Hand-over note, after the visit to the laboratory group

They fill tubes and plates by hand, often dozens of equal portions in a row, and want a manual repeating (stepper) pipette: one disposable syringe tip, filled once, then one equal dose for each press of the thumb. No battery. We also supply the 5 mL tip for it.

**Doses.** With the 5 mL tip: 100, 200, 300, 400 and 500 µL, set by hand. At least 40 doses of 100 µL from one filling. Mean dose within 1% of the setting at 20 °C.

**Forces.** Under 15 N at the thumb when dosing water. Some liquids are thick, so the drive must push 25 N at the piston without skipping.

**Size.** No longer than 215 mm without the tip, and no more than 120 g. It must suit left and right hands alike.

**Tip pattern (fixed, they stock other sizes).**
- The flange is 23.5 mm across and 4 mm thick.
- The piston head is 7 mm across and ends 12.5 mm above the flange's top.
- The head has two ring grooves, centred 4.4 and 8.2 mm above the flange's top, with a 5.1 mm neck.
- In every size, the full volume is 50 mm of piston travel.

**Misuse they described.**
- People start to fill with a tip that is only half secured. That must be impossible.
- People change the dose with a full tip. Nothing may break when they do.

**Surroundings.** It is used at 4 to 40 °C with watery liquids and ethanol. Only the tip may touch the sample. The handle is wiped with warm water or isopropanol and never autoclaved.

**Business.** 15,000 handles a year. Tips are used once and sell in far larger numbers. The handle is a mid-priced product: cost matters, but a pipette that doses wrongly comes straight back.

**Design reasoning**

**What a millimetre is worth**

The pattern gives 50 mm of travel for 5 mL, so the bore needs 100 mm² and 100 µL is exactly 1 mm. A bore of 11.28 mm has 99.9 mm². The five doses are therefore 1 to 5 mm of piston travel, and 1% of the smallest is 0.01 mm. That figure rules the whole drive.

The obvious drive has an adjustable button stroke that grips a smooth rod and carries it along. But I expect play and give in such a chain to eat 0.2 to 0.5 mm, depending on load. Taken off every 1 mm dose, that is 20 to 50%. So I use teeth. A rack with 1 mm pitch moves the piston, and a pawl always ends its stroke at the same height, leaving the tooth it drove in the same place each time. The dose is then a count of teeth, and steady lost motion cancels from one press to the next.

The button always travels 8.5 mm. A sleeve stands between pawl and rack and holds the pawl off, except where one of five notches faces the rack. Each notch reaches 1 mm higher than the one before, so the pawl comes out for the last one, two, three, four or five teeth. I set the notches and teeth 0.35 mm above the pawl's nominal end to allow for the lost motion.

**Fifty millimetres of rack in a 215 mm handle**

The rack must rise 50 mm when the tip is filled. Its top then stands 162 mm above the foot. If the sleeve and plunger sat above that, the sleeve's base would move up from 101.5 mm to 162 mm and the handle would be about 250 mm long. So the rack runs up beside the sleeve, in front of it, through a shelf in the body. The handle is 193 mm from foot to button. All controls lie on the middle plane, with the filling slider in front and the finger hook behind, so either hand can use it.

This costs a couple. The pawl pushes 10.7 mm in front of the piston's axis: 25 N × 10.7 mm = 270 N·mm, which tries to tilt the carriage that holds the piston. A skid low on the carriage's back runs on a rail in the body, and the shelf guides the rack higher up.

**Drive loads**

The pawl covers 3 mm of tooth width and 0.55 mm of its depth: 25 N / 1.65 mm² = 15 MPa. Shear at the tooth root is 25 N / (3 × 0.75 mm) = 11 MPa. Bending there is about 29 MPa. Glass-filled PPS, with a tensile strength of roughly 180 MPa, carries all three, and its low shrinkage holds the pitch. Acetal would slide well, but it shrinks by about 2%, and any scatter in that goes straight into the dose. The pawl is hardened stainless steel, because its small edge does all the work.

The return spring is 0.5 mm wire, 6.2 mm mean diameter, with ten active coils, about 0.23 N/mm. Compressed 7 mm at rest and 15.5 mm at the bottom, it gives 1.6 and 3.6 N. At 25 N on the piston, with about 1 N of guide drag, the thumb needs roughly 30 N, plus a few newtons of friction from that couple when the tip is full. The plunger lands on a post in the sleeve, and the sleeve stands on the shelf, so the stop is short and stiff. At rest the ball under the setting wheel pushes up with about 2.8 N, more than this spring holds down, and lifts the sleeve by its 0.2 mm of play. The spring seats it again about 5 mm into the stroke, so the stop stays true, but at the larger doses the pawl comes out up to 0.2 mm early. It is meant to enter midway between two teeth, which leaves about 0.3 mm to the tooth above.

**Filling to a whole number of doses**

If the slider always rose 50 mm, most settings would end on a part dose. A stop under the shelf turns with the sleeve and ends filling at 50, 49, 49, 49 or 46 mm. One millimetre of each is a reserve, so the last dose ends short of the barrel's floor. That leaves 49, 24, 16, 12 and 9 doses, the first of which primes the tip. Plain steps would jam when the dose is changed with a full tip, so ramps join them and ease the carriage down. This expels up to 0.4 mL.

A sprung ball clicks into five cones under the setting wheel. A second ball and spring drag on the back rail and help hold the rack while the pawl returns.

**Holding a tip that arrives from the side**

A fixed slot for the piston head would be simplest, but a piston left a millimetre high would foul it. I use two jaws that stand open 7.2 mm or more for the 7 mm head, under a ramp that presses the piston down as the tip slides in. Closing a lever bends the jaws inward, by 0.9 mm as its ridges pass a crest on each jaw and by 0.6 mm once shut. On jaws 1.4 mm thick and about 14 mm long that is at most 1.5 × 1.4 × 0.9 / 14² = 1.0% strain, which acetal takes briefly. But while the lever is shut they stay bent by 0.6 mm, and acetal creeps. Open, the closer ribs clear the head by only 0.1 mm a side. The set after long closure at 40 °C must be measured; if it is larger, the ribs must stand wider and the ridges reach further in.

The lever has two heels. From about 4° off shut, they stand under shoulders in the body and stop the slider within about 2 mm. Once the carriage has risen, the heels run behind those shoulders and the lever cannot open.

The flange slides onto a ledge in the foot, which takes the dosing load. A stamped horseshoe spring holds it down from above, and its nose drops in behind the rim.

**Making 15,000**

This volume pays for injection moulds with slides, but not for needless pieces.
- **Body and cap:** ABS. The body is cored from both ends toward the shelf, with 0.5° of draft on the main walls, and four windows in the foot let the mould form the flange's groove.
- **Sleeve, fill stop, carriage, wheel and slider:** acetal. All sleeve notches open downward, so they need no slides of their own.
- **Plunger, lever and button pieces:** nylon, which runs well against acetal.
- **Pawl:** metal injection moulded, then hardened.
- **Flange spring:** 0.3 mm stainless strip from a progressive die.
- **Dose chart:** PET film cut on a steel-rule die.
- **Tip:** a polypropylene barrel with an undrafted bore, and an HDPE piston whose lip is 0.08 mm larger than the bore.

I buy two 3 mm balls, two 2.2 × 9.5 mm thread-forming screws and two 2 mm coiled pins. The coil springs are wound to my sizes.

**Putting it together**

The sleeve goes in from the head, and the fill stop is screwed to it from below. Rack, carriage, lever and drag ball form one unit that enters from the foot; the slider then snaps into the rack through its slot. The return spring and the plunger with its pawl follow from above, then detent spring, ball, wheel, cap and button. The flange spring and chart come last.

**Check against the brief**

- **Five doses, 100 to 500 µL:** met, as 1 to 5 teeth.
- **40 doses of 100 µL:** met, 48 after priming.
- **Mean dose within 1%:** to be tested. The nominal bore gives −0.1%, and 0.02 mm on the bore adds 0.35%. A warm barrel grows, so I expect doses about 0.5% large at 40 °C.
- **Under 15 N with water:** to be tested. I estimate 8 to 9 N. A freshly assembled tip may have twice the lip friction and reach 13.5 N, counting 1 N of friction from the couple on a full tip. A return spring of 0.6 mm wire would add about 3.5 N and miss, at 17 N. The button's full return on the weaker spring is to be tested, and so is the count of teeth at the larger doses with the sleeve lifted.
- **25 N at the piston:** stresses are low; freedom from skipping is to be tested.
- **215 mm:** met, 194 mm including the closed lever's end, 1 mm below the foot.
- **120 g:** met, about 100 g.
- **Either hand:** met.
- **Tip pattern and 50 mm travel:** met: flange 23.5 × 4 mm, 7 mm head ending 12.5 mm above it, 5.1 mm necks at 4.4 and 8.2 mm, 50 mm filling.
- **No filling with a half-secured tip:** met by the heels while the lever is open; a tip left within the last millimetre of its seat is to be tested.
- **Changing the dose when full:** met by the ramps, at the price of the expelled liquid. With 25 N on the piston, the steepest (about 30°) pushes the carriage's post sideways with about 24 N: 17 MPa at its root, against some 60 MPa for acetal.
- **4 to 40 °C and wiping:** the materials suit, except that ABS can craze in isopropanol where it stays strained; to be tested on moulded parts. If they craze, body and cap must change to PBT.
- **Only the tip touches the sample:** met.
- **Mid-priced:** not costed; parts, moulds and assembly must be priced before release.

Two weak spots remain. After a part filling or a change of setting, nothing locks out a short last dose, so the user must discard it. The laboratory must say whether that will do; if not, the drive needs a lockout, which isn't in the model yet. And the flange spring holds about 11 N by estimate, while a fresh lip may pull 7 N in filling. The 4 N left equals 0.4 bar of suction over the bore, so thick liquids must be drawn up slowly. The soft spring keeps the tip easy to push in, but the point stays open: I will measure both forces on the first parts, and the spring must become stiffer unless the laboratory agrees to slow filling.

design.py (build123d, millimetres) builds the pieces and their assembly, and ends with product, the parts list, where each made piece names the folder of its shop programs. Its other words: bodies: what moves as one, the first standing still; joins: how the copies of a body hold; joints: a tree, each at 0 in the pose drawn; after: joints that move first; holds_by: the pair that keeps a setting, or hand, or load; loose: taken away before the rest moves; flexible: thin and springy; stops: copies that meet at the end of a range; couples: gears, screws, belts and cables; followers: pushed along until they touch; springs: their two ends; order: each copy with the way it comes from, and how far; show: about six seconds of the product at work; stands: false if it is held, hung or bolted down; comes_out: pulls right out; pushed: stays until it is moved on; bends: pressed aside as the other moves; limbs: a latch, tab or flap that bends as part of its piece; yearly: how many are made in a year; spec: the ratings, loads, sizes and flows of such a product; turn: leaves its place by turning. Part 1 of 2:

FILE: design.py
"""Pipette frame: Z runs from the foot to the button, +Y to the finger hook, -Y to the slider."""
import math

from build123d import *


DRAFT, SHUT_OFF = 0.5, 4
SLOPE = math.tan(math.radians(DRAFT))
PLAY, RUN = 0.15, 0.2
RING, WHEEL_RING, SEAT = 0.3, 0.45, 3
UP = (Align.CENTER, Align.CENTER, Align.MIN)

# Outlines across the axis: half width, front, front corner radius, back, back radius
GRIP = (12.5, 17, 6, 14, 12.5)
FOOT = (15.5, 17, 6, 17.5, 15.5)
HEAD = (21, 22, 20, 28.5, 11.5)
CAP_BASE = (18.5, 18.5, 18, 25, 9)
CAP_TOP = (16, 16, 15.5, 21.5, 6.5)
LOWER_BORE = (10.5, 14.6, 3.9, 11.5, 10.5)
CARRIAGE = (9.15, 13.6, 2.6, 10.2, 9.15)
UPPER_BORE = (9.95, 13.75, 3.45, 11.3, 9.95)
HEAD_ROOM = {158: (11.7, 15, 7, 15, 10.5), 161: (15, 16, 13.5, 19, 10), 163: (16.5, 16.2, 15.9, 23, 8.5)}

# Body
FOOT_TOP, FLARE_Z, HEAD_Z, BODY_TOP = 13.5, 148, 161, 165
BACK_LEAN = 0.65  # the grip deepens toward the foot
CUT_Y, CUT_Z, CUT_RISE = -6.5, 32.5, 6.5
LEDGE_Z, GROOVE_TOP, GROOVE_R, WINDOWS = 4.5, 10.5, 11.9, ((-3.5, 3.5), (8, 14))
GROOVE_Y, MOUTH_HALF, CATCH_X, CATCH_H = -0.2, 13.4, 12.3, 1.5
SLOT_W, LEVER_SLOT_TOP, SLIDER_SLOT = 11, 73, (93, 153)
GRIP_GROOVES, GRIP_GROOVE_Z, GRIP_GROOVE_PITCH, GRIP_GROOVE_RUN = 16, 58, 6.1, 2.5
CHART_Z, CHART_H, CHART_T = 32.5, 35.5, 0.2
SHELF_Z, SHELF_TOP, SHELF_FILLET = 99, 101.5, 1.3
RAIL_W, RAIL_Y = 2.4, CARRIAGE[3] + PLAY
LAND_X, LAND_Y, LAND_Z, HEEL_WAY = CARRIAGE[0] + PLAY, 0.8, 24.7, (10.3, 4.2, 78)

# Cap, wheel and button
CAP_SEAT, CAP_CEILING, CAP_Z, CAP_WALL, CAP_OPENING = 163, 171.5, 173, 1.5, (-11.5, -10.3)
CAP_BEAD = {CAP_SEAT: -0.1, 163.6: 0.25, 163.9: 0.25, 164.1: 0, BODY_TOP: 0}
HUB_D, HUB_Z = 15, 158
NUMBER_Y, NUMBER_W = 12, 4
WHEEL_Z, WHEEL_TOP, WHEEL_R, WHEEL_TOP_R, RIBS = 165.4, 171.1, 16.5, 14, 40
STEM_D, STEM_BORE, STEM_Z, STEM_TOP = 11.5, 7.9, 161, 191.2
BUTTON_Z, BUTTON_WAIST, BUTTON_RIM, BUTTON_TOP, BUTTON_D, BUTTON_RECESS = 183.2, 187, 190.5, 193, 18.5, 14.4
STEM_RING_Z, RECESS_Z, TOP_RING_Z = 184.6, 187.5, 189
KEY_W, KEY_H = 2.4, 6

# Dosing drive: one tooth moves the piston a fiftieth of the tip's volume
PITCH, STROKE, TEETH = 1, 8.5, 49
RESERVE, OVERTRAVEL = 1, 0.5  # the last dose ends short of the barrel's floor, and the slider reaches past it
FILLS = [RESERVE + TEETH // setting * setting * PITCH for setting in range(1, 6)]
CLICK = 360 / len(FILLS)
PAWL_END, LOST_MOTION = 104.5, 0.35  # the pawl's lowest point, and the travel that play and give in the drive take from it
LAST_TOOTH = PAWL_END + LOST_MOTION  # where each stroke leaves the tooth that it drove
SLEEVE_R, SLEEVE_BORE_R, SLEEVE_FLOOR, SLEEVE_TOP, SLEEVE_CHAMFER = 9.6, 8.5, 103.5, 169.7, 1.1
SLEEVE_TOP_R = SLEEVE_R + (SLEEVE_TOP - SEAT - SHELF_TOP) * SLOPE
NOTCH_W, NOTCH_LEAD, PAWL_RAMP = 5, 2.4, 2.4  # the pawl enters midway between two teeth
SPINDLE_D, SPINDLE_FLAT, SPINDLE_Z, POST_D, DOG_W = 6, 2, 97, 5, 3
CARRIER_Z, CARRIER_TOP = 125.5, 139
PAWL_W, PAWL_L, PAWL_REACH, PAWL_Y, PAWL_FOLD, PAWL_SEAT = 3, 21, 6.45, -4.5, 6.85, 5.5
PAWL_Z = PAWL_END + STROKE + PAWL_L
PIN_D, PAWL_PIN_L, LEVER_PIN_L = 2, 8, 18  # ISO 8751 light-duty coiled pins, in holes of their nominal size
PAWL_EYE, LEVER_EYE = 2.25, 2.3
SCREW_D, SCREW_L, SCREW_PILOT, SCREW_HOLE = 2.2, 9.5, 1.8, 2.4

# Springs (wire, outer diameter, active coils, free length, fitted length) and their seats
RETURN_SPRING = (0.5, 6.7, 10, 29, CARRIER_Z - SLEEVE_FLOOR)
PAWL_SPRING = (0.3, 2.5, 8, 8.3, 6)
BALL_SPRING = (0.4, 2.8, 7, 7.2, 6)
BALL_D, BALL_BORE, DIMPLE, DETENT_R, DRAG_Z = 3, 3.15, 0.5, 14.7, 38.5
DIMPLE_FLANK = 30
BALL_SEAT = BALL_SPRING[4] + math.sqrt(BALL_D**2 - (BALL_SPRING[1] - 2 * BALL_SPRING[0]) ** 2) / 2
DETENT_Z = WHEEL_Z + DIMPLE - BALL_D / 2
DRAG_Y = RAIL_Y - BALL_D / 2
PAWL_BACK = -4.05

# Rack and slider
RACK_W, RACK_BACK, RACK_FACE, RACK_Z, RACK_TOP = 13, -13.6, -11.4, 34.5, 112
RACK_WAY = (RACK_BACK - 0.1, RACK_FACE + PLAY)
TOOTH_W, TOOTH_ROOT, TOOTH_TIP, RACK_FOOT_Y = 4.6, -11, -10.4, -9.6
SLIDER_W, SLIDER_Z, SLIDER_TOP, SLIDER_FACE, SLIDER_LIP = 13.5, 79, 102, -21, -26
HOOK_X, HOOK_T, HOOK_H, BARB, SLIDER_BACK = 3.2, 1.3, 8, 0.5, -GRIP[1] - 0.3
HOOK_Z = SLIDER_SLOT[0] + OVERTRAVEL + HOOK_H / 2

# Carriage and lever
CARRIAGE_TOP, CARRIAGE_HALF, CHEEK_TOP, STOP_POST_R, STOP_POST_W, STOP_POST_TOP = 42.5, 7.1, 34.5, 7.3, 4.2, 47
STOP_R, STEP_FLAT, SKID_H = 8.8, 16, 7
JAW_Z, JAW_ROOT, JAW_X, JAW_T, JAW_HALF, JAW_RIBS = 12, 27, 4.6, 1.4, 4.2, (3.65, 3.6)
JAW_PAD, JAW_CREST, CREST_Y, RIDGE_Y, RIDGE_R = 6.8, 7.1, -1.5, -0.6, 1.2
PIP_R, PIP_TOP, PIP_AT, LEVER_PARKED = 1, 7.55, (-1.2, -5), 63
HEEL_X, HEEL_R, HEEL_SIZE, HEEL_ANGLE = 10.1, 8.5, (2.6, 1.3), 45
PIVOT_Y, PIVOT_Z, LEVER_OPEN, LEVER_STOP_Y = -4, 31, 50, -11
FORK_HALF, FORK_T, FORK_DROP, EYE_R, ARM_W, ARM_DROP = 9, 1.7, 19.3, 3, 9, 10.7
LEVER_WIDE = math.degrees(math.acos(EYE_R / (PIVOT_Y - LEVER_STOP_Y)))

# Flange spring: an arched horseshoe whose side tabs show in the foot's windows
LEAF_T, LEAF_IN, LEAF_OUT, LEAF_CROWN, LEAF_FILLET, LEAF_TAB = 0.3, 6.2, 11.1, (0.1, 2.9), 0.4, 6.6
LEAF_TOE, LEAF_NOSE, LEAF_NECK = 9, 2.5, (LEAF_CROWN[0] + LEAF_FILLET, LEAF_CROWN[1] - LEAF_FILLET)
# Its panels, outward from the crown: the bend up into each, and its corners (across, along, radius)
LEAF_FINGER = [(-28, [(-LEAF_IN, 0), (-LEAF_TOE, 3.4), (-LEAF_OUT, 3.4), (-LEAF_OUT, 0)]),
               (76, [(-LEAF_TOE, 0), (-LEAF_TOE, 0.6, 0.3), (-LEAF_OUT, 0.6, 0.3), (-LEAF_OUT, 0)])]
LEAF_YOKE = [(-25, [(LEAF_OUT, 0), (8, 2.6, 3), (LEAF_NOSE, 4.3, 0.7), (LEAF_NOSE, 4.9), (0, 4.9), (0, 2.4), (4, 2.4, 5), (LEAF_IN, 0)]),
             (62, [(LEAF_NOSE, 0), (LEAF_NOSE, 1.4, 0.5), (0, 1.4), (0, 0)])]
LEAF_SIDE = [(-83, [(-LEAF_NECK[0], 0), (-LEAF_NECK[0], 0.4, 0.3), (LEAF_TAB / 2, 0.4, 0.3), (LEAF_TAB / 2, 4.2, 0.3), (-LEAF_TAB / 2, 4.2, 0.3),
                    (-LEAF_TAB / 2, 0.4), (-LEAF_NECK[1], 0)])]

# Tip, of the common repeater-tip pattern, which has no published standard: flange 23.5 x 4, piston head 7 with two grooves
FLANGE_D, FLANGE_H, BARREL_D, BORE_D, BARREL_END, TIP_WALL = 23.5, 4, 13.1, 11.28, -61.5, 1.2
NOZZLE_D, NOZZLE_END_D, NOZZLE_END, OUTLET_D, ML, TICK_ARC = 6.3, 3.2, -107, 0.9, 10, 40
PISTON_D, PISTON_TOP, PISTON_END_R, PISTON_GROOVES, PISTON_NECK = 7, 21, 2.7, (12.9, 16.7), 5.1
LIP_D, LIP_T, LIP_H, LIP_CREST, ROD_RIB_T = BORE_D + 0.08, 0.8, 3, 0.5, 1.6
RAMP_W, RAMP_Z, BACK_STOP_Y, BACK_STOP_H = 2.4, PISTON_TOP + 0.05, PISTON_D / 2 + PLAY, 3.5  # the carriage's seat for the piston head

# Gates, and the room left for their vestiges
SLEEVE_GATE_Y, PISTON_GATE_Z, VESTIGE_W, VESTIGE_H = -2, 6.5, 2, 0.6

ROLL, TILT, LIFT = 17.5, 1.7, 16.75
TIP_AT, TIP_YAW, TIP_TILT, SCALE_AT, LOAD_SLIDE, TIP_AWAY = (66.8, -43.2, 11.4), 13, 4.5, -83, 70, 80


def grown(size, by):
    return tuple(v + by for v in size)


def outline(size, z=0):
    """Two front corners and a round back, joined by tangents."""
    half, front, corner, back, back_r = size
    a, b = Vector(half - corner, corner - front), Vector(0, back - back_r)
    turn = math.atan2((b - a).Y, (b - a).X) - math.acos((corner - back_r) / (b - a).length)
    out = Vector(math.cos(turn), math.sin(turn))
    p, q = a + out * corner, b + out * back_r
    with BuildSketch(Plane.XY.offset(z)) as sketch:
        with BuildLine():
            Line((-a.X, -front), (a.X, -front))
            RadiusArc((a.X, -front), p, -corner)
            Line(p, q)
            ThreePointArc(q, (0, back), (-q.X, q.Y))
            Line((-q.X, q.Y), (-p.X, p.Y))
            RadiusArc((-p.X, p.Y), (-a.X, -front), -corner)
        make_face()
    return sketch.sketch


def block(x, y, z, mode=Mode.ADD):
    """A box between limits; a single number is a width about the axis."""
    spans = [v if isinstance(v, tuple) else (-v / 2, v / 2) for v in (x, y, z)]
    with Locations(tuple(sum(s) / 2 for s in spans)):
        return Box(*(abs(b - a) for a, b in spans), mode=mode)


def turned(*points):
    """A solid of revolution about Z from (radius, z) points."""
    with BuildPart() as solid:
        with BuildSketch(Plane.XZ):
            Polygon(*points, align=None)
        revolve()
    return solid.part


def snap_ring(r, z, height=RING, lead=1):
    """A bead on radius r with its crest at z, or its groove; the long slope leads in, the short one holds"""
    root, hold = r - math.copysign(0.3, height), z - abs(height) * lead
    return turned((root, hold), (r, hold), (r + height, z), (r + height, z + 0.2 * lead), (r, z + 1.1 * lead), (root, z + 1.1 * lead))


def at_y(y):
    """The XZ plane at y; its normal points to the front."""
    return Plane.XZ.offset(-y)


def cap_front():
    """The cap's opening for the wheel; the skirt runs on under it as a closed hoop."""
    (low, high), far = CAP_OPENING, -2 * HEAD[1]
    with BuildPart() as front:
        with BuildSketch(Plane.YZ):
            Polygon((far, BODY_TOP), (low, BODY_TOP), (high, CAP_Z), (high, CAP_Z + 1), (far, CAP_Z + 1), align=None)
        extrude(amount=-far, both=True)
    return front.part


def grip_back(z):
    """The centre of the grip's round back at a height, leaning as the back does."""
    return Pos(0, GRIP[3] - GRIP[4], FLARE_Z) * Rot(BACK_LEAN, 0, 0) * Pos(0, 0, z - FLARE_Z)


def make_chart(thickness=CHART_T, margin=0):
    r = GRIP[4] - CHART_T
    with BuildPart() as chart:
        Cylinder(r + thickness, 2 * CHART_H, rotation=(0, 0, -90))
        Cylinder(r, 2 * CHART_H, rotation=(0, 0, -90), mode=Mode.SUBTRACT)
        with BuildSketch(Plane.YZ):
            with Locations((r, 0)):
                RectangleRounded(2 * (r + margin), CHART_H + 2 * margin, 1.5)
        extrude(amount=2 * r, both=True, mode=Mode.INTERSECT)
    return chart.part


def lower_room():
    """The carriage's way, with straight guides on all four sides"""
    front = SHELF_Z * SLOPE - LOWER_BORE[1]
    with BuildPart() as room:
        loft([outline(LOWER_BORE), outline(grown(LOWER_BORE, -SHELF_Z * SLOPE), SHELF_Z)], ruled=True)
        fillet(room.edges().group_by(Axis.Z)[-1], SHELF_FILLET)
        block(RACK_W, RACK_WAY, (SHELF_Z - SHELF_FILLET, SHELF_Z))
        for s in (1, -1):
            # The lever's heels pass behind the side lands only when it is latched
            block((s * FORK_HALF, s * HEEL_WAY[0]), (LAND_Y, HEEL_WAY[1]), (0, HEEL_WAY[2]))
            block((s * SLOT_W / 2, s * RACK_W / 2), (-GRIP[1], front), (CUT_Z, SHELF_Z), Mode.SUBTRACT)
        # Side lands; one is parted where the carriage's gate runs
        for s, span in ((-1, (CUT_Y, LAND_Y)), (1, (CUT_Y, CREST_Y - VESTIGE_W / 2)), (1, (CREST_Y + VESTIGE_W / 2, LAND_Y))):
            block((s * LAND_X, s * GRIP[0]), span, (LAND_Z, SHELF_Z), Mode.SUBTRACT)
        # Back rail: the drag ball's track, and the rear seat of the tip's flange
        with BuildSketch(Plane.YZ):
            Polygon((LOWER_BORE[3] + RUN, 0), (RAIL_Y, 3), (RAIL_Y, SHELF_Z), (LOWER_BORE[3] + RUN, SHELF_Z), align=None)
        extrude(amount=RAIL_W / 2, both=True, mode=Mode.SUBTRACT)
    return room.part


def upper_room():
    """The cam sleeve's room, the hollow hook and the cap's seat, with the holes through the shelf"""
    with BuildPart() as room:
        loft([outline(UPPER_BORE, SHELF_TOP), outline(grown(UPPER_BORE, (SLIDER_SLOT[1] + 1 - SHELF_TOP) * SLOPE), SLIDER_SLOT[1] + 1),
              *(outline(size, z) for z, size in HEAD_ROOM.items())], ruled=True)
        fillet(room.edges().group_by(Axis.Z)[0], SHELF_FILLET)
        loft([outline(grown(CAP_BASE, bead - 0.02), z) for z, bead in CAP_BEAD.items()], ruled=True)
        with Locations((0, DETENT_R, SLIDER_SLOT[1])):
            Cone(2.85, 2.7, BODY_TOP - SLIDER_SLOT[1], align=UP, mode=Mode.SUBTRACT)
        with Locations((0, DETENT_R, DETENT_Z - BALL_SEAT)):
            Cylinder(BALL_BORE / 2, BODY_TOP - DETENT_Z + BALL_SEAT, align=UP)
        with Locations((0, 0, SHELF_Z)):
            Cylinder(SPINDLE_D / 2 + 0.1, SHELF_TOP - SHELF_Z, align=UP)
        block(RACK_W, RACK_WAY, (SHELF_Z, SHELF_TOP + SHELF_FILLET))
        block(SLOT_W - 0.2, (RACK_FACE, TOOTH_TIP + 0.8), (SHELF_Z, SHELF_TOP))
    return room.part


def front_openings():
    """The cut-away, both slots and the groove for the tip's flange."""
    far = -2 * GRIP[1]
    with BuildPart() as cut:
        with BuildSketch(Plane.YZ):
            Polygon((CUT_Y, 0), (CUT_Y, CUT_Z), (-GRIP[1], CUT_Z + CUT_RISE), (far, CUT_Z + CUT_RISE + 1), (far, 0), align=None)
        extrude(amount=HEAD[0], both=True)
        for low, high in ((CUT_Z, LEVER_SLOT_TOP), SLIDER_SLOT):
            block(SLOT_W, (far, RACK_BACK), (low, high))
        with BuildSketch(Plane.XY.offset(LEDGE_Z)):
            Polygon((0, 0), (0, CUT_Y), (MOUTH_HALF, CUT_Y), (CATCH_X, WINDOWS[0][0] - 0.5), (CATCH_X, 0), align=None)
            mirror(about=Plane.YZ)
            with Locations((0, GROOVE_Y)):
                Circle(GROOVE_R)
        extrude(amount=GROOVE_TOP - LEDGE_Z)
        # The mouth lets the spring in; its side tabs snap past a low catch on each side
        block(2 * MOUTH_HALF, (CUT_Y, 0), (LEDGE_Z + CATCH_H, GROOVE_TOP))
    return cut.part


def make_body():
    r, low = GRIP[4] + 0.3, FOOT_TOP - 3
    with BuildPart() as groove:
        with BuildLine():
            Line((r, -GRIP_GROOVE_RUN), (r, 0))
            ThreePointArc((r, 0), (0, r), (-r, 0))
            Line((-r, 0), (-r, -GRIP_GROOVE_RUN))
        with BuildSketch(at_y(-GRIP_GROOVE_RUN)):
            with Locations((r, 0)):
                Circle(0.8)
        sweep()
    with BuildPart() as body:
        # Foot, head and grip
        extrude(outline(FOOT), FOOT_TOP)
        fillet(body.edges().group_by(Axis.Z)[-1], 2)
        extrude(outline(HEAD, HEAD_Z), BODY_TOP - HEAD_Z)
        fillet(body.edges().filter_by(Plane.XY).filter_by_position(Axis.Z, HEAD_Z, BODY_TOP), 0.8)
        loft([outline((*GRIP[:3], grip_back(z).position.Y + GRIP[4], GRIP[4]), z) for z in (low, CUT_Z + CUT_RISE + 1, FLARE_Z)], ruled=True)
        # Flare under the head, widest at the hook
        sections = []
        for angle in range(0, 81, 10):
            rise, spread = math.sin(math.radians(angle)) / math.sin(math.radians(80)), (1 - math.cos(math.radians(angle))) / (1 - math.cos(math.radians(80)))
            size = [a + (b - a) * t for a, b, t in zip(GRIP, grown(HEAD, -1), [spread**2] * 3 + [spread, spread**2])]
            sections.append(outline(size, FLARE_Z + (HEAD_Z - FLARE_Z) * rise))
        loft(sections)
        with Locations(*[grip_back(GRIP_GROOVE_Z + i * GRIP_GROOVE_PITCH).position for i in range(GRIP_GROOVES)]):
            add(groove.part, mode=Mode.SUBTRACT)
        for hollow in (make_chart(1, 0.2).moved(grip_back(CHART_Z)), lower_room(), upper_room(), front_openings()):
            add(hollow, mode=Mode.SUBTRACT)
        # Two windows in each side of the foot; the front pair begins outside the flange's ledge
        for (start, end), x in zip(WINDOWS, (11.2, 0)):
            for s in (1, -1):
                with BuildSketch(Plane.YZ.offset(s * x)), Locations((start, LEDGE_Z)):
                    Rectangle(end - start, GROOVE_TOP - LEDGE_Z, align=Align.MIN)
                extrude(amount=s * FOOT[0], taper=-DRAFT, mode=Mode.SUBTRACT)
    return body.part


def cap_room():
    """The cap's inside"""
    with BuildPart() as room:
        loft([outline(grown(CAP_BASE, -CAP_WALL), CAP_SEAT), outline(grown(CAP_BASE, -CAP_WALL - 0.05), BODY_TOP + 0.5),
              outline(grown(CAP_TOP, -1.1), CAP_CEILING)], ruled=True)
        fillet(room.edges().group_by(Axis.Z)[-1], 1.2)
    return room.part


def make_cap():
    r = STEM_D / 2
    with BuildPart() as cap:
        loft([*(outline(grown(CAP_BASE, bead), z) for z, bead in CAP_BEAD.items()), outline(CAP_TOP, CAP_Z)], ruled=True)
        fillet(cap.edges().group_by(Axis.Z)[-1], 2)
        add([cap_room(), cap_front()], mode=Mode.SUBTRACT)
        # Hub on which the wheel turns, with two keyways for the stem
        add(turned((0, HUB_Z), (HUB_D / 2 - 0.15, HUB_Z), (HUB_D / 2, CAP_CEILING), (0, CAP_CEILING)))
        add(turned((0, HUB_Z), (r + RUN + 0.15, HUB_Z), (r + RUN, CAP_Z), (0, CAP_Z)), mode=Mode.SUBTRACT)
        with BuildSketch(Plane.XY.offset(CAP_CEILING)):
            Rectangle(KEY_W + 2 * PLAY, HUB_D + 1)
        extrude(amount=HUB_Z - CAP_CEILING, taper=-DRAFT, mode=Mode.SUBTRACT)
        # Window for the wheel's number
        with BuildSketch(Plane.XY.offset(CAP_Z)):
            with Locations((0, NUMBER_Y)):
                RectangleRounded(NUMBER_W, NUMBER_W, 1)
        extrude(amount=-CAP_WALL, mode=Mode.SUBTRACT)
    return cap.part


def make_wheel():
    seat, lean = SLEEVE_TOP_R, math.degrees(math.atan2(WHEEL_R - WHEEL_TOP_R, WHEEL_TOP - WHEEL_Z))
    with BuildPart() as wheel:
        add(turned((HUB_D / 2 + RUN, WHEEL_TOP), (WHEEL_TOP_R, WHEEL_TOP), (WHEEL_R, WHEEL_Z), (13.2, WHEEL_Z), (13, SLEEVE_TOP), (11.7, SLEEVE_TOP),
                   (11.5, WHEEL_Z), (seat + RING, WHEEL_Z), (seat, WHEEL_Z + 0.4), (seat, SLEEVE_TOP), (HUB_D / 2 + RUN, SLEEVE_TOP)))
        add(snap_ring(seat, SLEEVE_TOP - SEAT, WHEEL_RING), mode=Mode.SUBTRACT)
        with PolarLocations(WHEEL_R + 0.2, RIBS, CLICK / 16):
            with Locations(Pos(0, 0, WHEEL_Z) * Rot(0, -lean, 0)):
                Cylinder(0.65, 15, mode=Mode.SUBTRACT)
        block(DOG_W, (SLEEVE_BORE_R + 0.5, seat + 0.6), (SLEEVE_TOP - SEAT, SLEEVE_TOP))
        # A shallow cone for each setting
        flank = math.radians(DIMPLE_FLANK)
        apex = DETENT_Z + BALL_D / 2 / math.cos(flank)
        dimple = turned((0, WHEEL_Z), ((apex - WHEEL_Z) / math.tan(flank), WHEEL_Z), (0.2 / math.tan(flank), apex - 0.2), (0, apex - 0.2))
        with PolarLocations(DETENT_R, len(FILLS), 90):
            add(dimple, mode=Mode.SUBTRACT)
    return wheel.part


def notch(setting):
    """The opening through which the pawl reaches the rack for the last teeth of its stroke."""
    with BuildPart() as opening:
        with BuildSketch(Plane.XY.offset(LAST_TOOTH + setting * PITCH + NOTCH_LEAD)):
            with Locations((0, -SLEEVE_R)):
                Rectangle(NOTCH_W, 4)
        extrude(amount=-12, taper=-SHUT_OFF)
    return opening.part.rotate(Axis.Z, -CLICK * (setting - 1))


def make_sleeve():
    # Holds the pawl off the rack, but for one notch a setting; its post ends the stroke
    post, mouth = CARRIER_Z - STROKE, SLEEVE_BORE_R + (SLEEVE_TOP - SLEEVE_FLOOR) * SLOPE
    with BuildPart() as sleeve:
        add(turned((SCREW_PILOT / 2, SPINDLE_Z), (SPINDLE_D / 2, SPINDLE_Z), (SPINDLE_D / 2, SHELF_TOP),
                   (SLEEVE_R - SLEEVE_CHAMFER, SHELF_TOP), (SLEEVE_R, SHELF_TOP + SLEEVE_CHAMFER), (SLEEVE_TOP_R, SLEEVE_TOP - SEAT),
                   (SLEEVE_TOP_R, SLEEVE_TOP), (mouth + 0.4, SLEEVE_TOP), (mouth, SLEEVE_TOP - 1), (SLEEVE_BORE_R, SLEEVE_FLOOR),
                   (POST_D / 2 + 0.15, SLEEVE_FLOOR), (POST_D / 2, post), (1.4, post), (1.25, 106), (SCREW_PILOT / 2, 106)))
        add(snap_ring(SLEEVE_TOP_R, SLEEVE_TOP - SEAT, WHEEL_RING))
        for setting in range(1, len(FILLS) + 1):
            add(notch(setting), mode=Mode.SUBTRACT)
        block(SPINDLE_D, (SPINDLE_FLAT, SPINDLE_D), (SPINDLE_Z, SHELF_Z), Mode.SUBTRACT)
        block(DOG_W + RUN, (POST_D, 2 * SLEEVE_R), (SLEEVE_TOP - SEAT, SLEEVE_TOP), Mode.SUBTRACT)
    return sleeve.part


def make_fill_stop():
    # One flat a setting ends the filling at a whole number of doses; turned on a full tip, the ramps ease the carriage to the next
    top, hub, lowest = SHELF_Z - RUN, SPINDLE_Z - 1.5, STOP_POST_TOP + FILLS[-1]
    with BuildPart() as below_track:
        flats = [(CLICK * i + end * STEP_FLAT / 2, FILLS[i]) for i in range(-1, len(FILLS)) for end in (-1, 1)]
        for angle, fill in flats[1:-1]:
            with BuildSketch(Plane.XZ.rotated((0, 0, -90 - angle))), Locations((STOP_POST_R + 1, STOP_POST_TOP + fill)):
                Rectangle(6, 6, align=(Align.CENTER, Align.MAX))
        loft(ruled=True)
    with BuildPart() as stop:
        add(turned((SCREW_HOLE / 2, hub), (4, hub), (4, SPINDLE_Z), (STOP_POST_R - 1, SPINDLE_Z), (STOP_POST_R - 0.85, lowest), (STOP_POST_R + 0.85, lowest),
                   (STOP_POST_R + 1, SPINDLE_Z), (STOP_R, SPINDLE_Z), (STOP_R, top), (SCREW_HOLE / 2, top)))
        add(below_track.part, mode=Mode.SUBTRACT)
        with BuildSketch(Plane.XY.offset(SPINDLE_Z)):
            Circle(SPINDLE_D / 2 + 0.05)
            with Locations((0, SPINDLE_FLAT + 0.05)):
                Rectangle(SPINDLE_D, SPINDLE_D, align=(Align.CENTER, Align.MIN), mode=Mode.SUBTRACT)
        extrude(amount=top - SPINDLE_Z, mode=Mode.SUBTRACT)
        chamfer(stop.faces().sort_by(Axis.Z)[-1].edges(), 0.3)
        # Pocket under the gate on the spindle's end
        with Locations((0, SLEEVE_GATE_Y, SPINDLE_Z - VESTIGE_H)):
            Cylinder(VESTIGE_W / 2, VESTIGE_H, align=UP, mode=Mode.SUBTRACT)
    return stop.part


def pawl_slit():
    """The plunger's slit for the pawl and the hole for its spring."""
    with BuildPart() as slit:
        with BuildSketch(at_y(PAWL_Y + PIN_D + 0.4)):
            with Locations((0, PAWL_Z + 2.6)):
                Rectangle(PAWL_W + 0.3, PAWL_L, align=(Align.CENTER, Align.MAX))
        extrude(amount=SLEEVE_R, taper=-DRAFT)
        block(2 * PAWL_W, (PAWL_BACK + 0.5, 0), (PAWL_Z - PAWL_L, PAWL_Z - 3.2), Mode.SUBTRACT)
        with Locations(at_y(PAWL_BACK + PAWL_SPRING[4]) * Pos(0, PAWL_Z - PAWL_SEAT)):
            Cylinder(PAWL_SPRING[1] / 2 + PLAY, PAWL_SPRING[4], align=UP)
    return slit.part


def make_plunger():
    r, guide = STEM_D / 2, SLEEVE_BORE_R + (CARRIER_Z - STROKE - SLEEVE_FLOOR) * SLOPE - RUN
    with BuildPart() as plunger:
        add(turned((0, CARRIER_Z), (RETURN_SPRING[1] / 2, CARRIER_Z), (guide, CARRIER_Z + 0.3), (guide, CARRIER_TOP), (r, CARRIER_TOP + 3), (r, STEM_TOP),
                   (STEM_BORE / 2, STEM_TOP), (STEM_BORE / 2 - 0.25, STEM_Z + 2), (0, STEM_Z + 2)))
        # Cored from both sides down to a web, leaving the pawl's fork and spring boss
        with BuildPart(mode=Mode.SUBTRACT):
            with BuildSketch(Plane.YZ.offset(1.2)):
                with Locations((4.2, (CARRIER_Z + CARRIER_TOP + 4) / 2)):
                    Rectangle(11.6, CARRIER_TOP - CARRIER_Z - 8)
                with Locations((6.9, CARRIER_Z + 4.5)):
                    Rectangle(6.2, 5.4)
                with Locations((0, (CARRIER_TOP + STEM_Z) / 2)), GridLocations(2 * guide + 2.4, 1, 2, 1):
                    Rectangle(2 * guide, STEM_Z - CARRIER_TOP)
            extrude(amount=guide, taper=-1)
            with BuildSketch(Plane.YZ.offset(PAWL_PIN_L / 2)):
                with Locations((-3.7, (CARRIER_Z + CARRIER_TOP) / 2)):
                    Rectangle(16, CARRIER_TOP - CARRIER_Z - 3.6)
            extrude(amount=guide, taper=-1)
            mirror(about=Plane.YZ)
        for s in (1, -1):
            block(KEY_W, (s * (r - 1), s * (HUB_D / 2 - 0.2)), (CAP_CEILING - KEY_H, CAP_CEILING))
        add([pawl_slit(), snap_ring(r, STEM_RING_Z, -RING, -1)], mode=Mode.SUBTRACT)
        with Locations((0, PAWL_Y, PAWL_Z)):
            Cylinder(PIN_D / 2, 2 * guide, rotation=(0, 90, 0), mode=Mode.SUBTRACT)
    return plunger.part


def make_pawl():
    """About its pin, as it stands in a tooth."""
    fold = math.radians(PAWL_FOLD)
    back = [((PAWL_BACK - PAWL_Y + z * math.sin(fold)) / math.cos(fold), z) for z in (-PAWL_L, -2.8)]
    with BuildPart() as pawl:
        with BuildSketch(Plane.YZ):
            with BuildLine():
                Polyline((-PIN_D, 0), (-3, -4), (-3.7, PAWL_RAMP - PAWL_L), (-PAWL_REACH, 0.2 - PAWL_L), (-PAWL_REACH, -PAWL_L), *back, (PIN_D, 0))
                ThreePointArc((PIN_D, 0), (0, PIN_D), (-PIN_D, 0))
            make_face()
            Circle(PAWL_EYE / 2, mode=Mode.SUBTRACT)
        extrude(amount=PAWL_W / 2, both=True)
    return pawl.part


def make_button():
    # An open ring: the stem passes through it and takes the thumb's force from the top
    r, seat = BUTTON_D / 2, STEM_D / 2
    with BuildPart() as button:
        add(turned((seat, BUTTON_Z), (r - 0.9, BUTTON_Z), (r, BUTTON_WAIST), (r - 0.3, BUTTON_RIM), (BUTTON_RECESS / 2, BUTTON_RIM),
                   (BUTTON_RECESS / 2, RECESS_Z), (seat, RECESS_Z)))
        fillet(button.edges().group_by(Axis.Z)[0].sort_by(Edge.radius)[-1], 2.2)
        add(snap_ring(seat, STEM_RING_Z, -RING, -1))
        add(snap_ring(BUTTON_RECESS / 2, TOP_RING_Z, RING, -1), mode=Mode.SUBTRACT)
        with Locations((0, 0, BUTTON_WAIST)), PolarLocations(r, RIBS):
            Cone(0.3, 0.6, BUTTON_RIM - BUTTON_WAIST, align=UP, mode=Mode.SUBTRACT)
    return button.part


def make_button_top():
    r, seat = BUTTON_D / 2 - 0.4, BUTTON_RECESS / 2
    with BuildPart() as top:
        add(turned((0, BUTTON_TOP), (r, BUTTON_TOP), (r, BUTTON_RIM), (seat, BUTTON_RIM), (seat, RECESS_Z + RUN), (seat - 1.05, RECESS_Z + RUN),
                   (seat - 1.15, STEM_TOP), (0, STEM_TOP)))
        fillet(top.edges().filter_by(GeomType.CIRCLE).group_by(Axis.Z)[-1], 2)
        add(snap_ring(seat, TOP_RING_Z, RING, -1))
    return top.part


def make_rack():
    with BuildPart() as rack:
        block(RACK_W - 0.3, (RACK_BACK, RACK_FACE), (RACK_Z, RACK_TOP))
        # Saw teeth, driving faces upward; none above the last
        teeth = [point for i in range(TEETH, -1, -1) for z in [LAST_TOOTH - RESERVE - i * PITCH]
                 for point in ((TOOTH_ROOT, z - 0.75), (TOOTH_TIP, z - 0.15), (TOOTH_TIP, z), (TOOTH_ROOT, z))]
        with BuildSketch(Plane.YZ):
            Polygon((RACK_FACE, teeth[0][1] - 0.4), *teeth, (TOOTH_ROOT, RACK_TOP), (RACK_FACE, RACK_TOP), align=None)
        extrude(amount=TOOTH_W / 2, both=True)
        # Foot, let into the carriage
        block(RACK_W - 0.3, (RACK_FACE, RACK_FOOT_Y), (RACK_Z, CARRIAGE_TOP))
        with Locations(at_y(RACK_BACK) * Pos(0, DRAG_Z)):
            CounterBoreHole(SCREW_HOLE / 2, 2.3, 2)
        for s in (1, -1):
            block((s * (HOOK_X - BARB - 0.3), s * (HOOK_X + HOOK_T + 0.05)), (RACK_BACK, RACK_FACE), (HOOK_Z - HOOK_H / 2 - 0.1, HOOK_Z + HOOK_H / 2 + 0.1), Mode.SUBTRACT)
    return rack.part


def make_slider():
    back, outer, catch = SLIDER_BACK, HOOK_X + HOOK_T, RACK_FACE + 0.03
    with BuildPart() as slider:
        with BuildSketch(at_y(back)) as plan:
            with Locations((0, (SLIDER_Z + SLIDER_TOP) / 2)):
                Rectangle(SLIDER_W, SLIDER_TOP - SLIDER_Z)
            fillet(plan.vertices().group_by(Axis.Y)[0], 4)
        extrude(amount=back - SLIDER_LIP, taper=1.5)
        # Thumb face, sweeping up into the lip
        with BuildSketch(Plane.YZ) as scoop:
            Polygon((SLIDER_FACE, SLIDER_Z - 1), (SLIDER_FACE, SLIDER_TOP - 6), (SLIDER_LIP - 1, SLIDER_TOP - 2.8), (SLIDER_LIP - 1, SLIDER_Z - 1), align=None)
            fillet(scoop.vertices().group_by(Axis.X)[-1].sort_by(Axis.Y)[-1], 5)
        extrude(amount=SLIDER_W, both=True, mode=Mode.SUBTRACT)
        fillet([e for e in slider.edges() if e.bounding_box().max.Y < back - 1 and (abs(e.center().X) > 1 or not SLIDER_Z + 1 < e.center().Z < SLIDER_TOP - 4)], 0.7)
        with Locations(*[(0, SLIDER_FACE, SLIDER_Z + 2.2 + 1.7 * i) for i in range(8)]):
            Cylinder(0.4, 9, rotation=(0, 90, 0))
        block(2 * HOOK_X, (SLIDER_FACE + 1.8, back), (SLIDER_Z + 2.5, SLIDER_TOP - 1.8), Mode.SUBTRACT)
        # A rib seats it on the rack, clear of the body, so that the thumb cannot cock it
        block(1.6, (SLIDER_FACE + 1, RACK_BACK), (HOOK_Z - HOOK_H / 2, HOOK_Z + HOOK_H / 2))
        # Two snap hooks, which also land on the slot's end
        with BuildSketch(Plane.XY.offset(HOOK_Z)):
            Polygon((HOOK_X, back), (outer, back), (outer, catch), (outer + BARB, catch), (outer + BARB, catch + 0.2), (outer - 0.2, catch + 1.2), (HOOK_X + 0.1, catch + 1.2), align=None)
            mirror(about=Plane.YZ)
        extrude(amount=HOOK_H / 2, both=True)
    return slider.part


def drafted(profile, front, back, taper=DRAFT, mode=Mode.ADD):
    """Extrudes a profile on the carriage's parting plane to the front and to the back."""
    for y in (front, back):
        extrude(profile, CREST_Y - y, taper=taper, mode=mode)


def make_carriage():
    size, jaw, parting = CARRIAGE, JAW_X + JAW_T, at_y(CREST_Y)
    low = (Align.CENTER, Align.MIN)
    with BuildPart() as carriage:
        # Guide block, with cheeks between the lever's plates
        with BuildSketch(parting, mode=Mode.PRIVATE) as guide, Locations((0, PIVOT_Z - 0.08)):
            Rectangle(2 * size[0], CARRIAGE_TOP - PIVOT_Z, align=low)
        drafted(guide.sketch, -size[1], size[3])
        extrude(outline((size[0] + 0.1, *size[1:]), JAW_Z), STOP_POST_TOP, mode=Mode.INTERSECT)
        with BuildSketch(parting, mode=Mode.PRIVATE) as cheeks, Locations((0, JAW_ROOT)):
            Rectangle(2 * CARRIAGE_HALF, PIVOT_Z + 1 - JAW_ROOT, align=low)
        drafted(cheeks.sketch, -10, 6)
        for s in (1, -1):
            block((s * CARRIAGE_HALF, s * GRIP[0]), (LEVER_STOP_Y, GRIP[3]), (JAW_ROOT, CHEEK_TOP), Mode.SUBTRACT)
        # Cored through, round the boss for screw and drag ball
        with BuildSketch(parting, mode=Mode.PRIVATE) as cores:
            with Locations((0, DRAG_Z)), GridLocations(10, 1, 2, 1):
                RectangleRounded(4.2, 4.6, 0.8)
            with Locations((0, PIVOT_Z + 0.7)):
                RectangleRounded(9.6, 5.4, 0.8)
        drafted(cores.sketch, -GRIP[1], GRIP[3], -DRAFT, Mode.SUBTRACT)
        with BuildSketch(at_y(RACK_FOOT_Y)), Locations((0, RACK_Z - 0.05)):
            Rectangle(RACK_W - 0.2, CARRIAGE_TOP - JAW_ROOT, align=low)
        extrude(amount=RACK_FOOT_Y + GRIP[1], taper=-DRAFT, mode=Mode.SUBTRACT)
        # Jaws, each with two ribs for the piston head and a cam for the lever
        ribs = [point for z, tip in zip(PISTON_GROOVES, JAW_RIBS) for point in ((JAW_X, z - 0.3), (tip, z), (tip, z + 0.6), (JAW_X, z + 0.75))]
        with BuildSketch(parting, mode=Mode.PRIVATE) as jaws:
            Polygon((JAW_X, JAW_Z), *ribs, (JAW_X, JAW_ROOT + 1), (jaw, JAW_ROOT + 1), (jaw, JAW_Z), align=None)
            mirror(about=Plane.YZ)
        drafted(jaws.sketch, -JAW_HALF, JAW_HALF)
        with BuildSketch(Plane.XY.offset(JAW_Z + 0.1)):
            Polygon((jaw - 0.2, -JAW_HALF), (JAW_CREST, CREST_Y), (JAW_PAD, CREST_Y + 0.3), (JAW_PAD, 1.5), (jaw - 0.2, JAW_HALF), align=None)
            mirror(about=Plane.YZ)
        extrude(amount=2.4)
        # Ramp whose foot drives the piston's rim, with a back stop for its head
        foot, back, end = RAMP_Z, BACK_STOP_Y, RAMP_Z - BACK_STOP_H
        with BuildSketch(Plane.YZ):
            Polygon((-10, JAW_ROOT + 0.5), (-PISTON_END_R, foot), (back, foot), (back, end), (back + 2.2, end), (back + 2.2, JAW_ROOT + 0.5), align=None)
        extrude(amount=RAMP_W / 2, both=True)
        # A skid behind it runs on the back rail, so that the piston's load cannot tilt the carriage
        with BuildSketch(at_y(back)), Locations((0, end)):
            Rectangle(RAMP_W, SKID_H, align=low)
        extrude(amount=back - size[3], taper=DRAFT)
        # Post that meets the fill stop
        with BuildSketch(at_y(-STOP_POST_R)), Locations((0, STOP_POST_TOP)):
            Trapezoid(STOP_POST_W, STOP_POST_TOP - CARRIAGE_TOP + 0.5, 73, align=(Align.CENTER, Align.MAX))
        extrude(amount=1.1, both=True)
        # A pip on each cheek rubs on the open lever and clicks into its groove
        pip = (Pos(0, PIVOT_Y, PIVOT_Z) * Rot(-LEVER_PARKED, 0, 0) * Pos(0, *PIP_AT)).position
        with Locations(pip), GridLocations(2 * (PIP_TOP - PIP_R), 1, 2, 1):
            Sphere(PIP_R, rotation=(0, 0, 90))
        with Locations(at_y(RACK_FOOT_Y) * Pos(0, DRAG_Z)):
            Hole(SCREW_PILOT / 2, CREST_Y - RACK_FOOT_Y)
        with Locations(at_y(DRAG_Y - BALL_SEAT) * Pos(0, DRAG_Z) * Rot(180, 0, 0)):
            Cylinder(BALL_BORE / 2, GRIP[3], align=UP, mode=Mode.SUBTRACT)
        with Locations((0, PIVOT_Y, PIVOT_Z)):
            Cylinder(PIN_D / 2, LEVER_PIN_L, rotation=(0, 90, 0), mode=Mode.SUBTRACT)
    return carriage.part


def fork_room():
    """Between the lever's plates, less their cam ridges, and the hollow under its arm."""
    inner, bridge = FORK_HALF - FORK_T, -JAW_HALF - PIVOT_Y - 0.1
    with BuildPart() as room:
        with BuildSketch(Plane.XY.offset(-ARM_DROP)):
            with Locations((0, bridge)):
                Rectangle(2 * inner, GRIP[3], align=(Align.CENTER, Align.MIN))
        extrude(amount=ARM_DROP - FORK_DROP, taper=-DRAFT)
        with Locations((0, RIDGE_Y - PIVOT_Y, -FORK_DROP)), GridLocations(2 * inner + 0.2, 1, 2, 1):
            Cone(RIDGE_R - 0.03, RIDGE_R + 0.06, FORK_DROP - ARM_DROP, align=UP, mode=Mode.SUBTRACT)
        with BuildSketch(Plane.XY.offset(-ARM_DROP)):
            with Locations((0, -EYE_R - 0.5)):
                Rectangle(2 * inner, GRIP[3], align=(Align.CENTER, Align.MIN))
        extrude(amount=ARM_DROP + EYE_R, taper=-DRAFT)
        # Grooves for the carriage's pips
        with Locations((0, PIP_AT[0], PIP_AT[1] - PIP_R)), GridLocations(2 * (PIP_TOP - PIP_R), 1, 2, 1):
            Cone(PIP_R + 0.02, PIP_R + 0.12, 10, rotation=(0, 0, 90), align=UP)
        # The bridge is bevelled where the piston's head passes under it, and has a pad that steadies the head when shut
        with BuildSketch(Plane.YZ):
            Polygon((bridge, -FORK_DROP), (bridge, 2.8 - FORK_DROP), (bridge - 1.5, -FORK_DROP), align=None)
        extrude(amount=inner, both=True)
        block(5, (bridge - 1, -PISTON_D / 2 - PLAY - PIVOT_Y), (-ARM_DROP - 2.5, -ARM_DROP), Mode.SUBTRACT)
        with BuildPart():
            with BuildSketch(Plane.YZ):
                Polygon((-2.5, -26), (-2.5, -ARM_DROP - 2), (-11, -ARM_DROP - 2), (-14, -14.8), (-17.5, -23), (-17.6, -26), align=None)
            extrude(amount=ARM_W, both=True)
            with BuildSketch(Plane.XY.offset(-26)):
                Rectangle(ARM_W - 3.2, 40)
            extrude(amount=26, taper=1, mode=Mode.INTERSECT)
        block(1.2, (-13, -11), (-FORK_DROP - 1.7, -ARM_DROP), Mode.SUBTRACT)
    return room.part


def make_lever():
    """About its pin, closed."""
    with BuildPart() as lever:
        with BuildSketch(Plane.YZ):
            with BuildLine():
                Polyline((EYE_R, 0), (7.9, -5.5), (7.9, 4 - FORK_DROP))
                RadiusArc((7.9, 4 - FORK_DROP), (3.9, -FORK_DROP), 4)
                Polyline((3.9, -FORK_DROP), (-EYE_R, -FORK_DROP), (-EYE_R, 0))
                ThreePointArc((-EYE_R, 0), (0, EYE_R), (EYE_R, 0))
            make_face()
        extrude(amount=FORK_HALF, both=True, taper=DRAFT)
        # Heels: unlatched, they stand under the body's lands and block the slider
        with BuildSketch(Plane.YZ), Locations(Rot(0, 0, HEEL_ANGLE) * Pos(0, -HEEL_R)):
            RectangleRounded(*HEEL_SIZE, 0.2, align=(Align.CENTER, Align.MAX))
        extrude(amount=HEEL_X, both=True)
        with BuildPart() as arm:
            with BuildSketch(Plane.YZ):
                with BuildLine():
                    Polyline((-26, -28), (-26.2, -30.3), (-24.5, -32), (-12.3, 0.2 - FORK_DROP), (-1, 0.2 - FORK_DROP), (-1, -ARM_DROP), (-10.5, -ARM_DROP))
                    knee = JernArc((-10.5, -ARM_DROP), (-1, 0), 6, 70)
                    thumb = TangentArc(knee @ 1, (-26, -28), tangent=knee % 1)
                make_face()
            extrude(amount=ARM_W / 2)
            draft(arm.faces().filter_by(Axis.X, reverse=True), Plane.YZ, DRAFT)
            chamfer(arm.edges().group_by(Axis.X)[-1], 0.4)
            mirror(about=Plane.YZ)
        with Locations(*[(0, p.X, p.Y) for i in range(7) for p in [thumb @ (0.08 + 0.11 * i)]]):
            Cylinder(0.45, ARM_W - 2.5, rotation=(0, 90, 0))
        block(1.2, (-13, -11), (-FORK_DROP - 1.7, 1 - FORK_DROP))
        add(fork_room(), mode=Mode.SUBTRACT)
        Cylinder(LEVER_EYE / 2, 2 * FORK_HALF, rotation=(0, 90, 0), mode=Mode.SUBTRACT)
    return lever.part


def panel(corners):
    """A flat outline; a corner's third number rounds it."""
    with BuildSketch() as flat:
        Polygon(*[corner[:2] for corner in corners], align=None)
        for x, y, *radius in corners:
            if radius:
                fillet(flat.vertices().sort_by_distance((x, y, 0))[0], *radius)
    return flat.sketch


def leaf_crown():
    """The flat top of a leg, which bears on the groove's roof, and the neck to its side tab."""
    with BuildSketch() as crown:
        with Locations((LEAF_IN, LEAF_CROWN[0])):
            Rectangle(LEAF_OUT + LEAF_FILLET - LEAF_IN, LEAF_CROWN[1] - LEAF_CROWN[0], align=Align.MIN)
        with Locations(*[(LEAF_OUT + LEAF_FILLET, y) for y in LEAF_CROWN]):
            Circle(LEAF_FILLET, mode=Mode.SUBTRACT)
    return crown.sketch


# Where each arm leaves the crown, its inner bend radius and its panels
LEAF_ARMS = [(Pos(0, LEAF_CROWN[0]) * Rot(0, 0, 180), 6 * LEAF_T, LEAF_FINGER), (Pos(0, LEAF_CROWN[1]), 6 * LEAF_T, LEAF_YOKE),
             (Pos(LEAF_OUT + LEAF_FILLET, 0) * Rot(0, 0, -90), 4 * LEAF_T, LEAF_SIDE)]

def make_flange_spring():
    # Two fingers and the nose hold the flange down with about 11 N; the nose rides over its rim and clicks in behind it
    with BuildPart() as spring:
        extrude(leaf_crown(), LEAF_T / 2, both=True)
        for place, radius, panels in LEAF_ARMS:
            for angle, corners in panels:
                r, a, b = math.copysign(radius + LEAF_T / 2, angle), corners[0][0], corners[-1][0]
                with BuildSketch(Plane(place * Plane.XZ.location)), Locations(((a + b) / 2, 0)):
                    Rectangle(a - b, LEAF_T)
                revolve(axis=Axis((0, 0, r), (angle, 0, 0)).located(place), revolution_arc=abs(angle))
                place = place * Pos(0, 0, r) * Rot(angle, 0, 0) * Pos(0, 0, -r)
                extrude(place * panel(corners), LEAF_T / 2, both=True)
                place = place * Pos(0, max(corner[1] for corner in corners))
        mirror(about=Plane.YZ)
    return spring.part


FLANGE_TOP, BARREL_FLOOR = LEDGE_Z + FLANGE_H, BARREL_END + TIP_WALL
TIP_BORE = [(0, NOZZLE_END), (OUTLET_D / 2, NOZZLE_END), (NOZZLE_END_D / 2 - 0.8, NOZZLE_END + 2), (NOZZLE_D / 2 - 0.9, BARREL_FLOOR), (BORE_D / 2, BARREL_FLOOR),
            (BORE_D / 2, LEDGE_Z), (BORE_D / 2 + 0.4, LEDGE_Z + TIP_WALL), (FLANGE_D / 2 - TIP_WALL, LEDGE_Z + TIP_WALL), (FLANGE_D / 2 - TIP_WALL, FLANGE_TOP), (0, FLANGE_TOP)]


def make_barrel():
    r = BARREL_D / 2
    with BuildPart() as barrel:
        add(turned((0, NOZZLE_END), (OUTLET_D, NOZZLE_END), (NOZZLE_END_D / 2, NOZZLE_END + 2), (NOZZLE_D / 2, BARREL_END), (r, BARREL_END),
                   (r, LEDGE_Z), (FLANGE_D / 2, LEDGE_Z), (FLANGE_D / 2, FLANGE_TOP), (0, FLANGE_TOP)))
        for z, radius in ((FLANGE_TOP, 0.6), (LEDGE_Z, 0.15)):
            fillet(barrel.edges().filter_by(GeomType.CIRCLE).sort_by_distance((FLANGE_D / 2, 0, z))[0], radius)
        # Four gussets under the flange
        for plane in (Plane.XZ, Plane.YZ):
            with BuildSketch(plane):
                Polygon((-10.2, LEDGE_Z), (-7.6, LEDGE_Z - 6), (0.1 - r, LEDGE_Z - 11), (r - 0.1, LEDGE_Z - 11), (7.6, LEDGE_Z - 6), (10.2, LEDGE_Z), align=None)
            extrude(amount=0.5, both=True)
        add(turned(*TIP_BORE), mode=Mode.SUBTRACT)
        # Graduation: an engraved tick every millilitre, on a line
        line, middle = Plane.XZ.rotated((0, 0, -TICK_ARC / 2)), (r, BARREL_FLOOR + 0.5 + 2.5 * ML)
        with BuildSketch(line), Locations(middle), GridLocations(1, ML, 1, 6):
            Rectangle(0.3, 0.5)
        revolve(revolution_arc=TICK_ARC, mode=Mode.SUBTRACT)
        with BuildSketch(line), Locations(middle):
            Rectangle(0.3, 5 * ML + 0.5)
        revolve(revolution_arc=-4, mode=Mode.SUBTRACT)
    return barrel.part


def make_piston():
    r, lip, guide, rib, base = PISTON_D / 2, LIP_D / 2, BORE_D / 2 - 0.1, BORE_D / 2 - 0.2, BARREL_FLOOR
    grooves = [point for z in PISTON_GROOVES for point in ((r, z - 0.9), (PISTON_NECK / 2, z - 0.55), (PISTON_NECK / 2, z + 0.75), (r, z + 0.9))]
    with BuildPart() as piston:
        # Nose and hollow sealing lip
        add(turned((0, base - 12), (0.6, base - 12), (1.3, base - 11), (2, base), (guide - LIP_T - 1, base), (guide - LIP_T - 0.9, base + LIP_H), (guide - LIP_T, base + LIP_H),
                   (lip - LIP_T - 0.05, base), (lip - 0.15, base), (lip, base + LIP_CREST - 0.2), (lip, base + LIP_CREST), (guide, base + 1.5), (guide, base + LIP_H + 0.9), (0, base + LIP_H + 1)))
        # Guide disc and ringed head
        add(turned((0, LEDGE_Z - 2), (guide, LEDGE_Z - 1.8), (guide, LEDGE_Z - 0.2), (r, LEDGE_Z), *grooves, (r, PISTON_TOP - 0.8),
                   (PISTON_END_R, PISTON_TOP), (1.5, PISTON_TOP), (1.35, LEDGE_Z + 1), (0, LEDGE_Z + 1)))
        # Rod of crossed ribs
        with BuildSketch(Plane.XY.offset(base + LIP_H + 0.5)):
            Polygon((-rib, -0.7), (0, -0.85), (rib, -0.7), (rib, 0.7), (0, 0.85), (-rib, 0.7), align=None)
            Rectangle(ROD_RIB_T, 2 * rib)
        extrude(amount=LEDGE_Z - base - LIP_H - 1.5)
        # One rib runs on into the flange's cup and takes the gate, clear of the bore
        block(ROD_RIB_T, (PISTON_END_R, rib - PLAY), (LEDGE_Z - 1, PISTON_GATE_Z + ROD_RIB_T / 2))
    return piston.part


def make_spring(wire, outer, coils, free, fitted):
    # The coil's envelope at its fitted length
    return turned((outer / 2 - wire, 0), (outer / 2, 0), (outer / 2, fitted), (outer / 2 - wire, fitted))


def make_return_spring():
    return make_spring(*RETURN_SPRING)


def make_pawl_spring():
    return make_spring(*PAWL_SPRING)


def make_ball_spring():
    return make_spring(*BALL_SPRING)


def make_ball():
    with BuildPart() as ball:
        Sphere(BALL_D / 2)
    return ball.part


def make_pin(length):
    with BuildPart() as pin:
        Cylinder(PIN_D / 2 + 0.01, length, align=UP)
        chamfer(pin.edges().filter_by(GeomType.CIRCLE), 0.2)
        Cylinder(PIN_D / 2 - 0.4, length, align=UP, mode=Mode.SUBTRACT)
    return pin.part


def make_screw():
    r = SCREW_D / 2
    return turned((0, -SCREW_L), (0.2, -SCREW_L), (r, 1.8 - SCREW_L), (r, 0), (2.1, 0), (2.1, 1), (1.4, 1.8), (0, 1.8))


POSE = Pos(0, 0, LIFT) * Rot(0, -TILT, 0) * Rot(ROLL, 0, 0) * Rot(0, 90, 0)
TIP_POSE = Pos(TIP_AT) * Rot(0, 0, TIP_YAW) * Rot(0, 90 - TIP_TILT, 0)
LYING, READY = Axis(TIP_POSE), Axis(POSE * Pos(0, -LOAD_SLIDE, 0))
CARRY_AXIS = (READY.direction - LYING.direction).cross(READY.position - LYING.position).normalized()
CARRY_TURN = CARRY_AXIS.cross(LYING.direction).get_angle(CARRY_AXIS.cross(READY.direction))
CARRY_CENTRE = (LYING.position + READY.position + CARRY_AXIS.cross(READY.position - LYING.position) / math.tan(math.radians(CARRY_TURN / 2))) / 2
LEVER_PLACE = Pos(0, PIVOT_Y, PIVOT_Z) * Rot(-LEVER_OPEN, 0, 0)
TO_FRONT, TO_BACK, ACROSS = Rot(90, 0, 0), Rot(-90, 0, 0), Rot(0, 90, 0)

if __name__ == "__main__":
    ball, ball_spring, screw = make_ball(), make_ball_spring(), make_screw()
    assembly = Compound(children=[
        POSE * make_body(),  # Body-1
        POSE * grip_back(CHART_Z) * make_chart(),  # Dose chart-1
        POSE * make_cap(),  # Head cap-1
        POSE * Pos(0, 0, GROOVE_TOP - LEAF_T / 2) * make_flange_spring(),  # Flange spring-1
        POSE * make_wheel(),  # Volume wheel-1
        POSE * make_sleeve(),  # Cam sleeve-1
        POSE * make_fill_stop(),  # Fill stop-1
        POSE * Pos(0, 0, SPINDLE_Z - 1.5) * Rot(180, 0, 0) * screw,  # Screw-1
        POSE * Pos(0, DETENT_R, DETENT_Z) * ball,  # Ball-1
        POSE * Pos(0, DETENT_R, DETENT_Z - BALL_SEAT) * ball_spring,  # Ball spring-1
        POSE * make_plunger(),  # Plunger-1
        POSE * make_button(),  # Button-1
        POSE * make_button_top(),  # Button top-1
        POSE * Pos(0, 0, SLEEVE_FLOOR) * make_return_spring(),  # Return spring-1
        POSE * Pos(0, PAWL_Y, PAWL_Z) * Rot(PAWL_FOLD, 0, 0) * make_pawl(),  # Pawl-1
        POSE * Pos(-PAWL_PIN_L / 2, PAWL_Y, PAWL_Z) * ACROSS * make_pin(PAWL_PIN_L),  # Pawl pin-1
        POSE * Pos(0, PAWL_BACK, PAWL_Z - PAWL_SEAT) * TO_BACK * make_pawl_spring(),  # Pawl spring-1
        POSE * make_carriage(),  # Carriage-1
        POSE * make_rack(),  # Rack-1
        POSE * Pos(0, RACK_BACK + 2, DRAG_Z) * TO_FRONT * screw,  # Screw-2
        POSE * make_slider(),  # Filling slider-1
        POSE * Pos(0, DRAG_Y, DRAG_Z) * ball,  # Ball-2
        POSE * Pos(0, DRAG_Y - BALL_SEAT, DRAG_Z) * TO_BACK * ball_spring,  # Ball spring-2
        POSE * LEVER_PLACE * make_lever(),  # Locking lever-1
        POSE * Pos(-LEVER_PIN_L / 2, PIVOT_Y, PIVOT_Z) * ACROSS * make_pin(LEVER_PIN_L),  # Lever pin-1
        TIP_POSE * Rot(0, 0, SCALE_AT) * make_barrel(),  # Tip barrel-1
        TIP_POSE * make_piston(),  # Tip piston-1
    ])


def at(x, y, z, pose=POSE):
    return list((pose * Pos(x, y, z)).position)


def way(x, y, z, pose=POSE):
    return list((pose * Pos(x, y, z)).position - pose.position)


def put(copy, start, travel):
    return {"put": [copy], "from": start, "travel": travel}
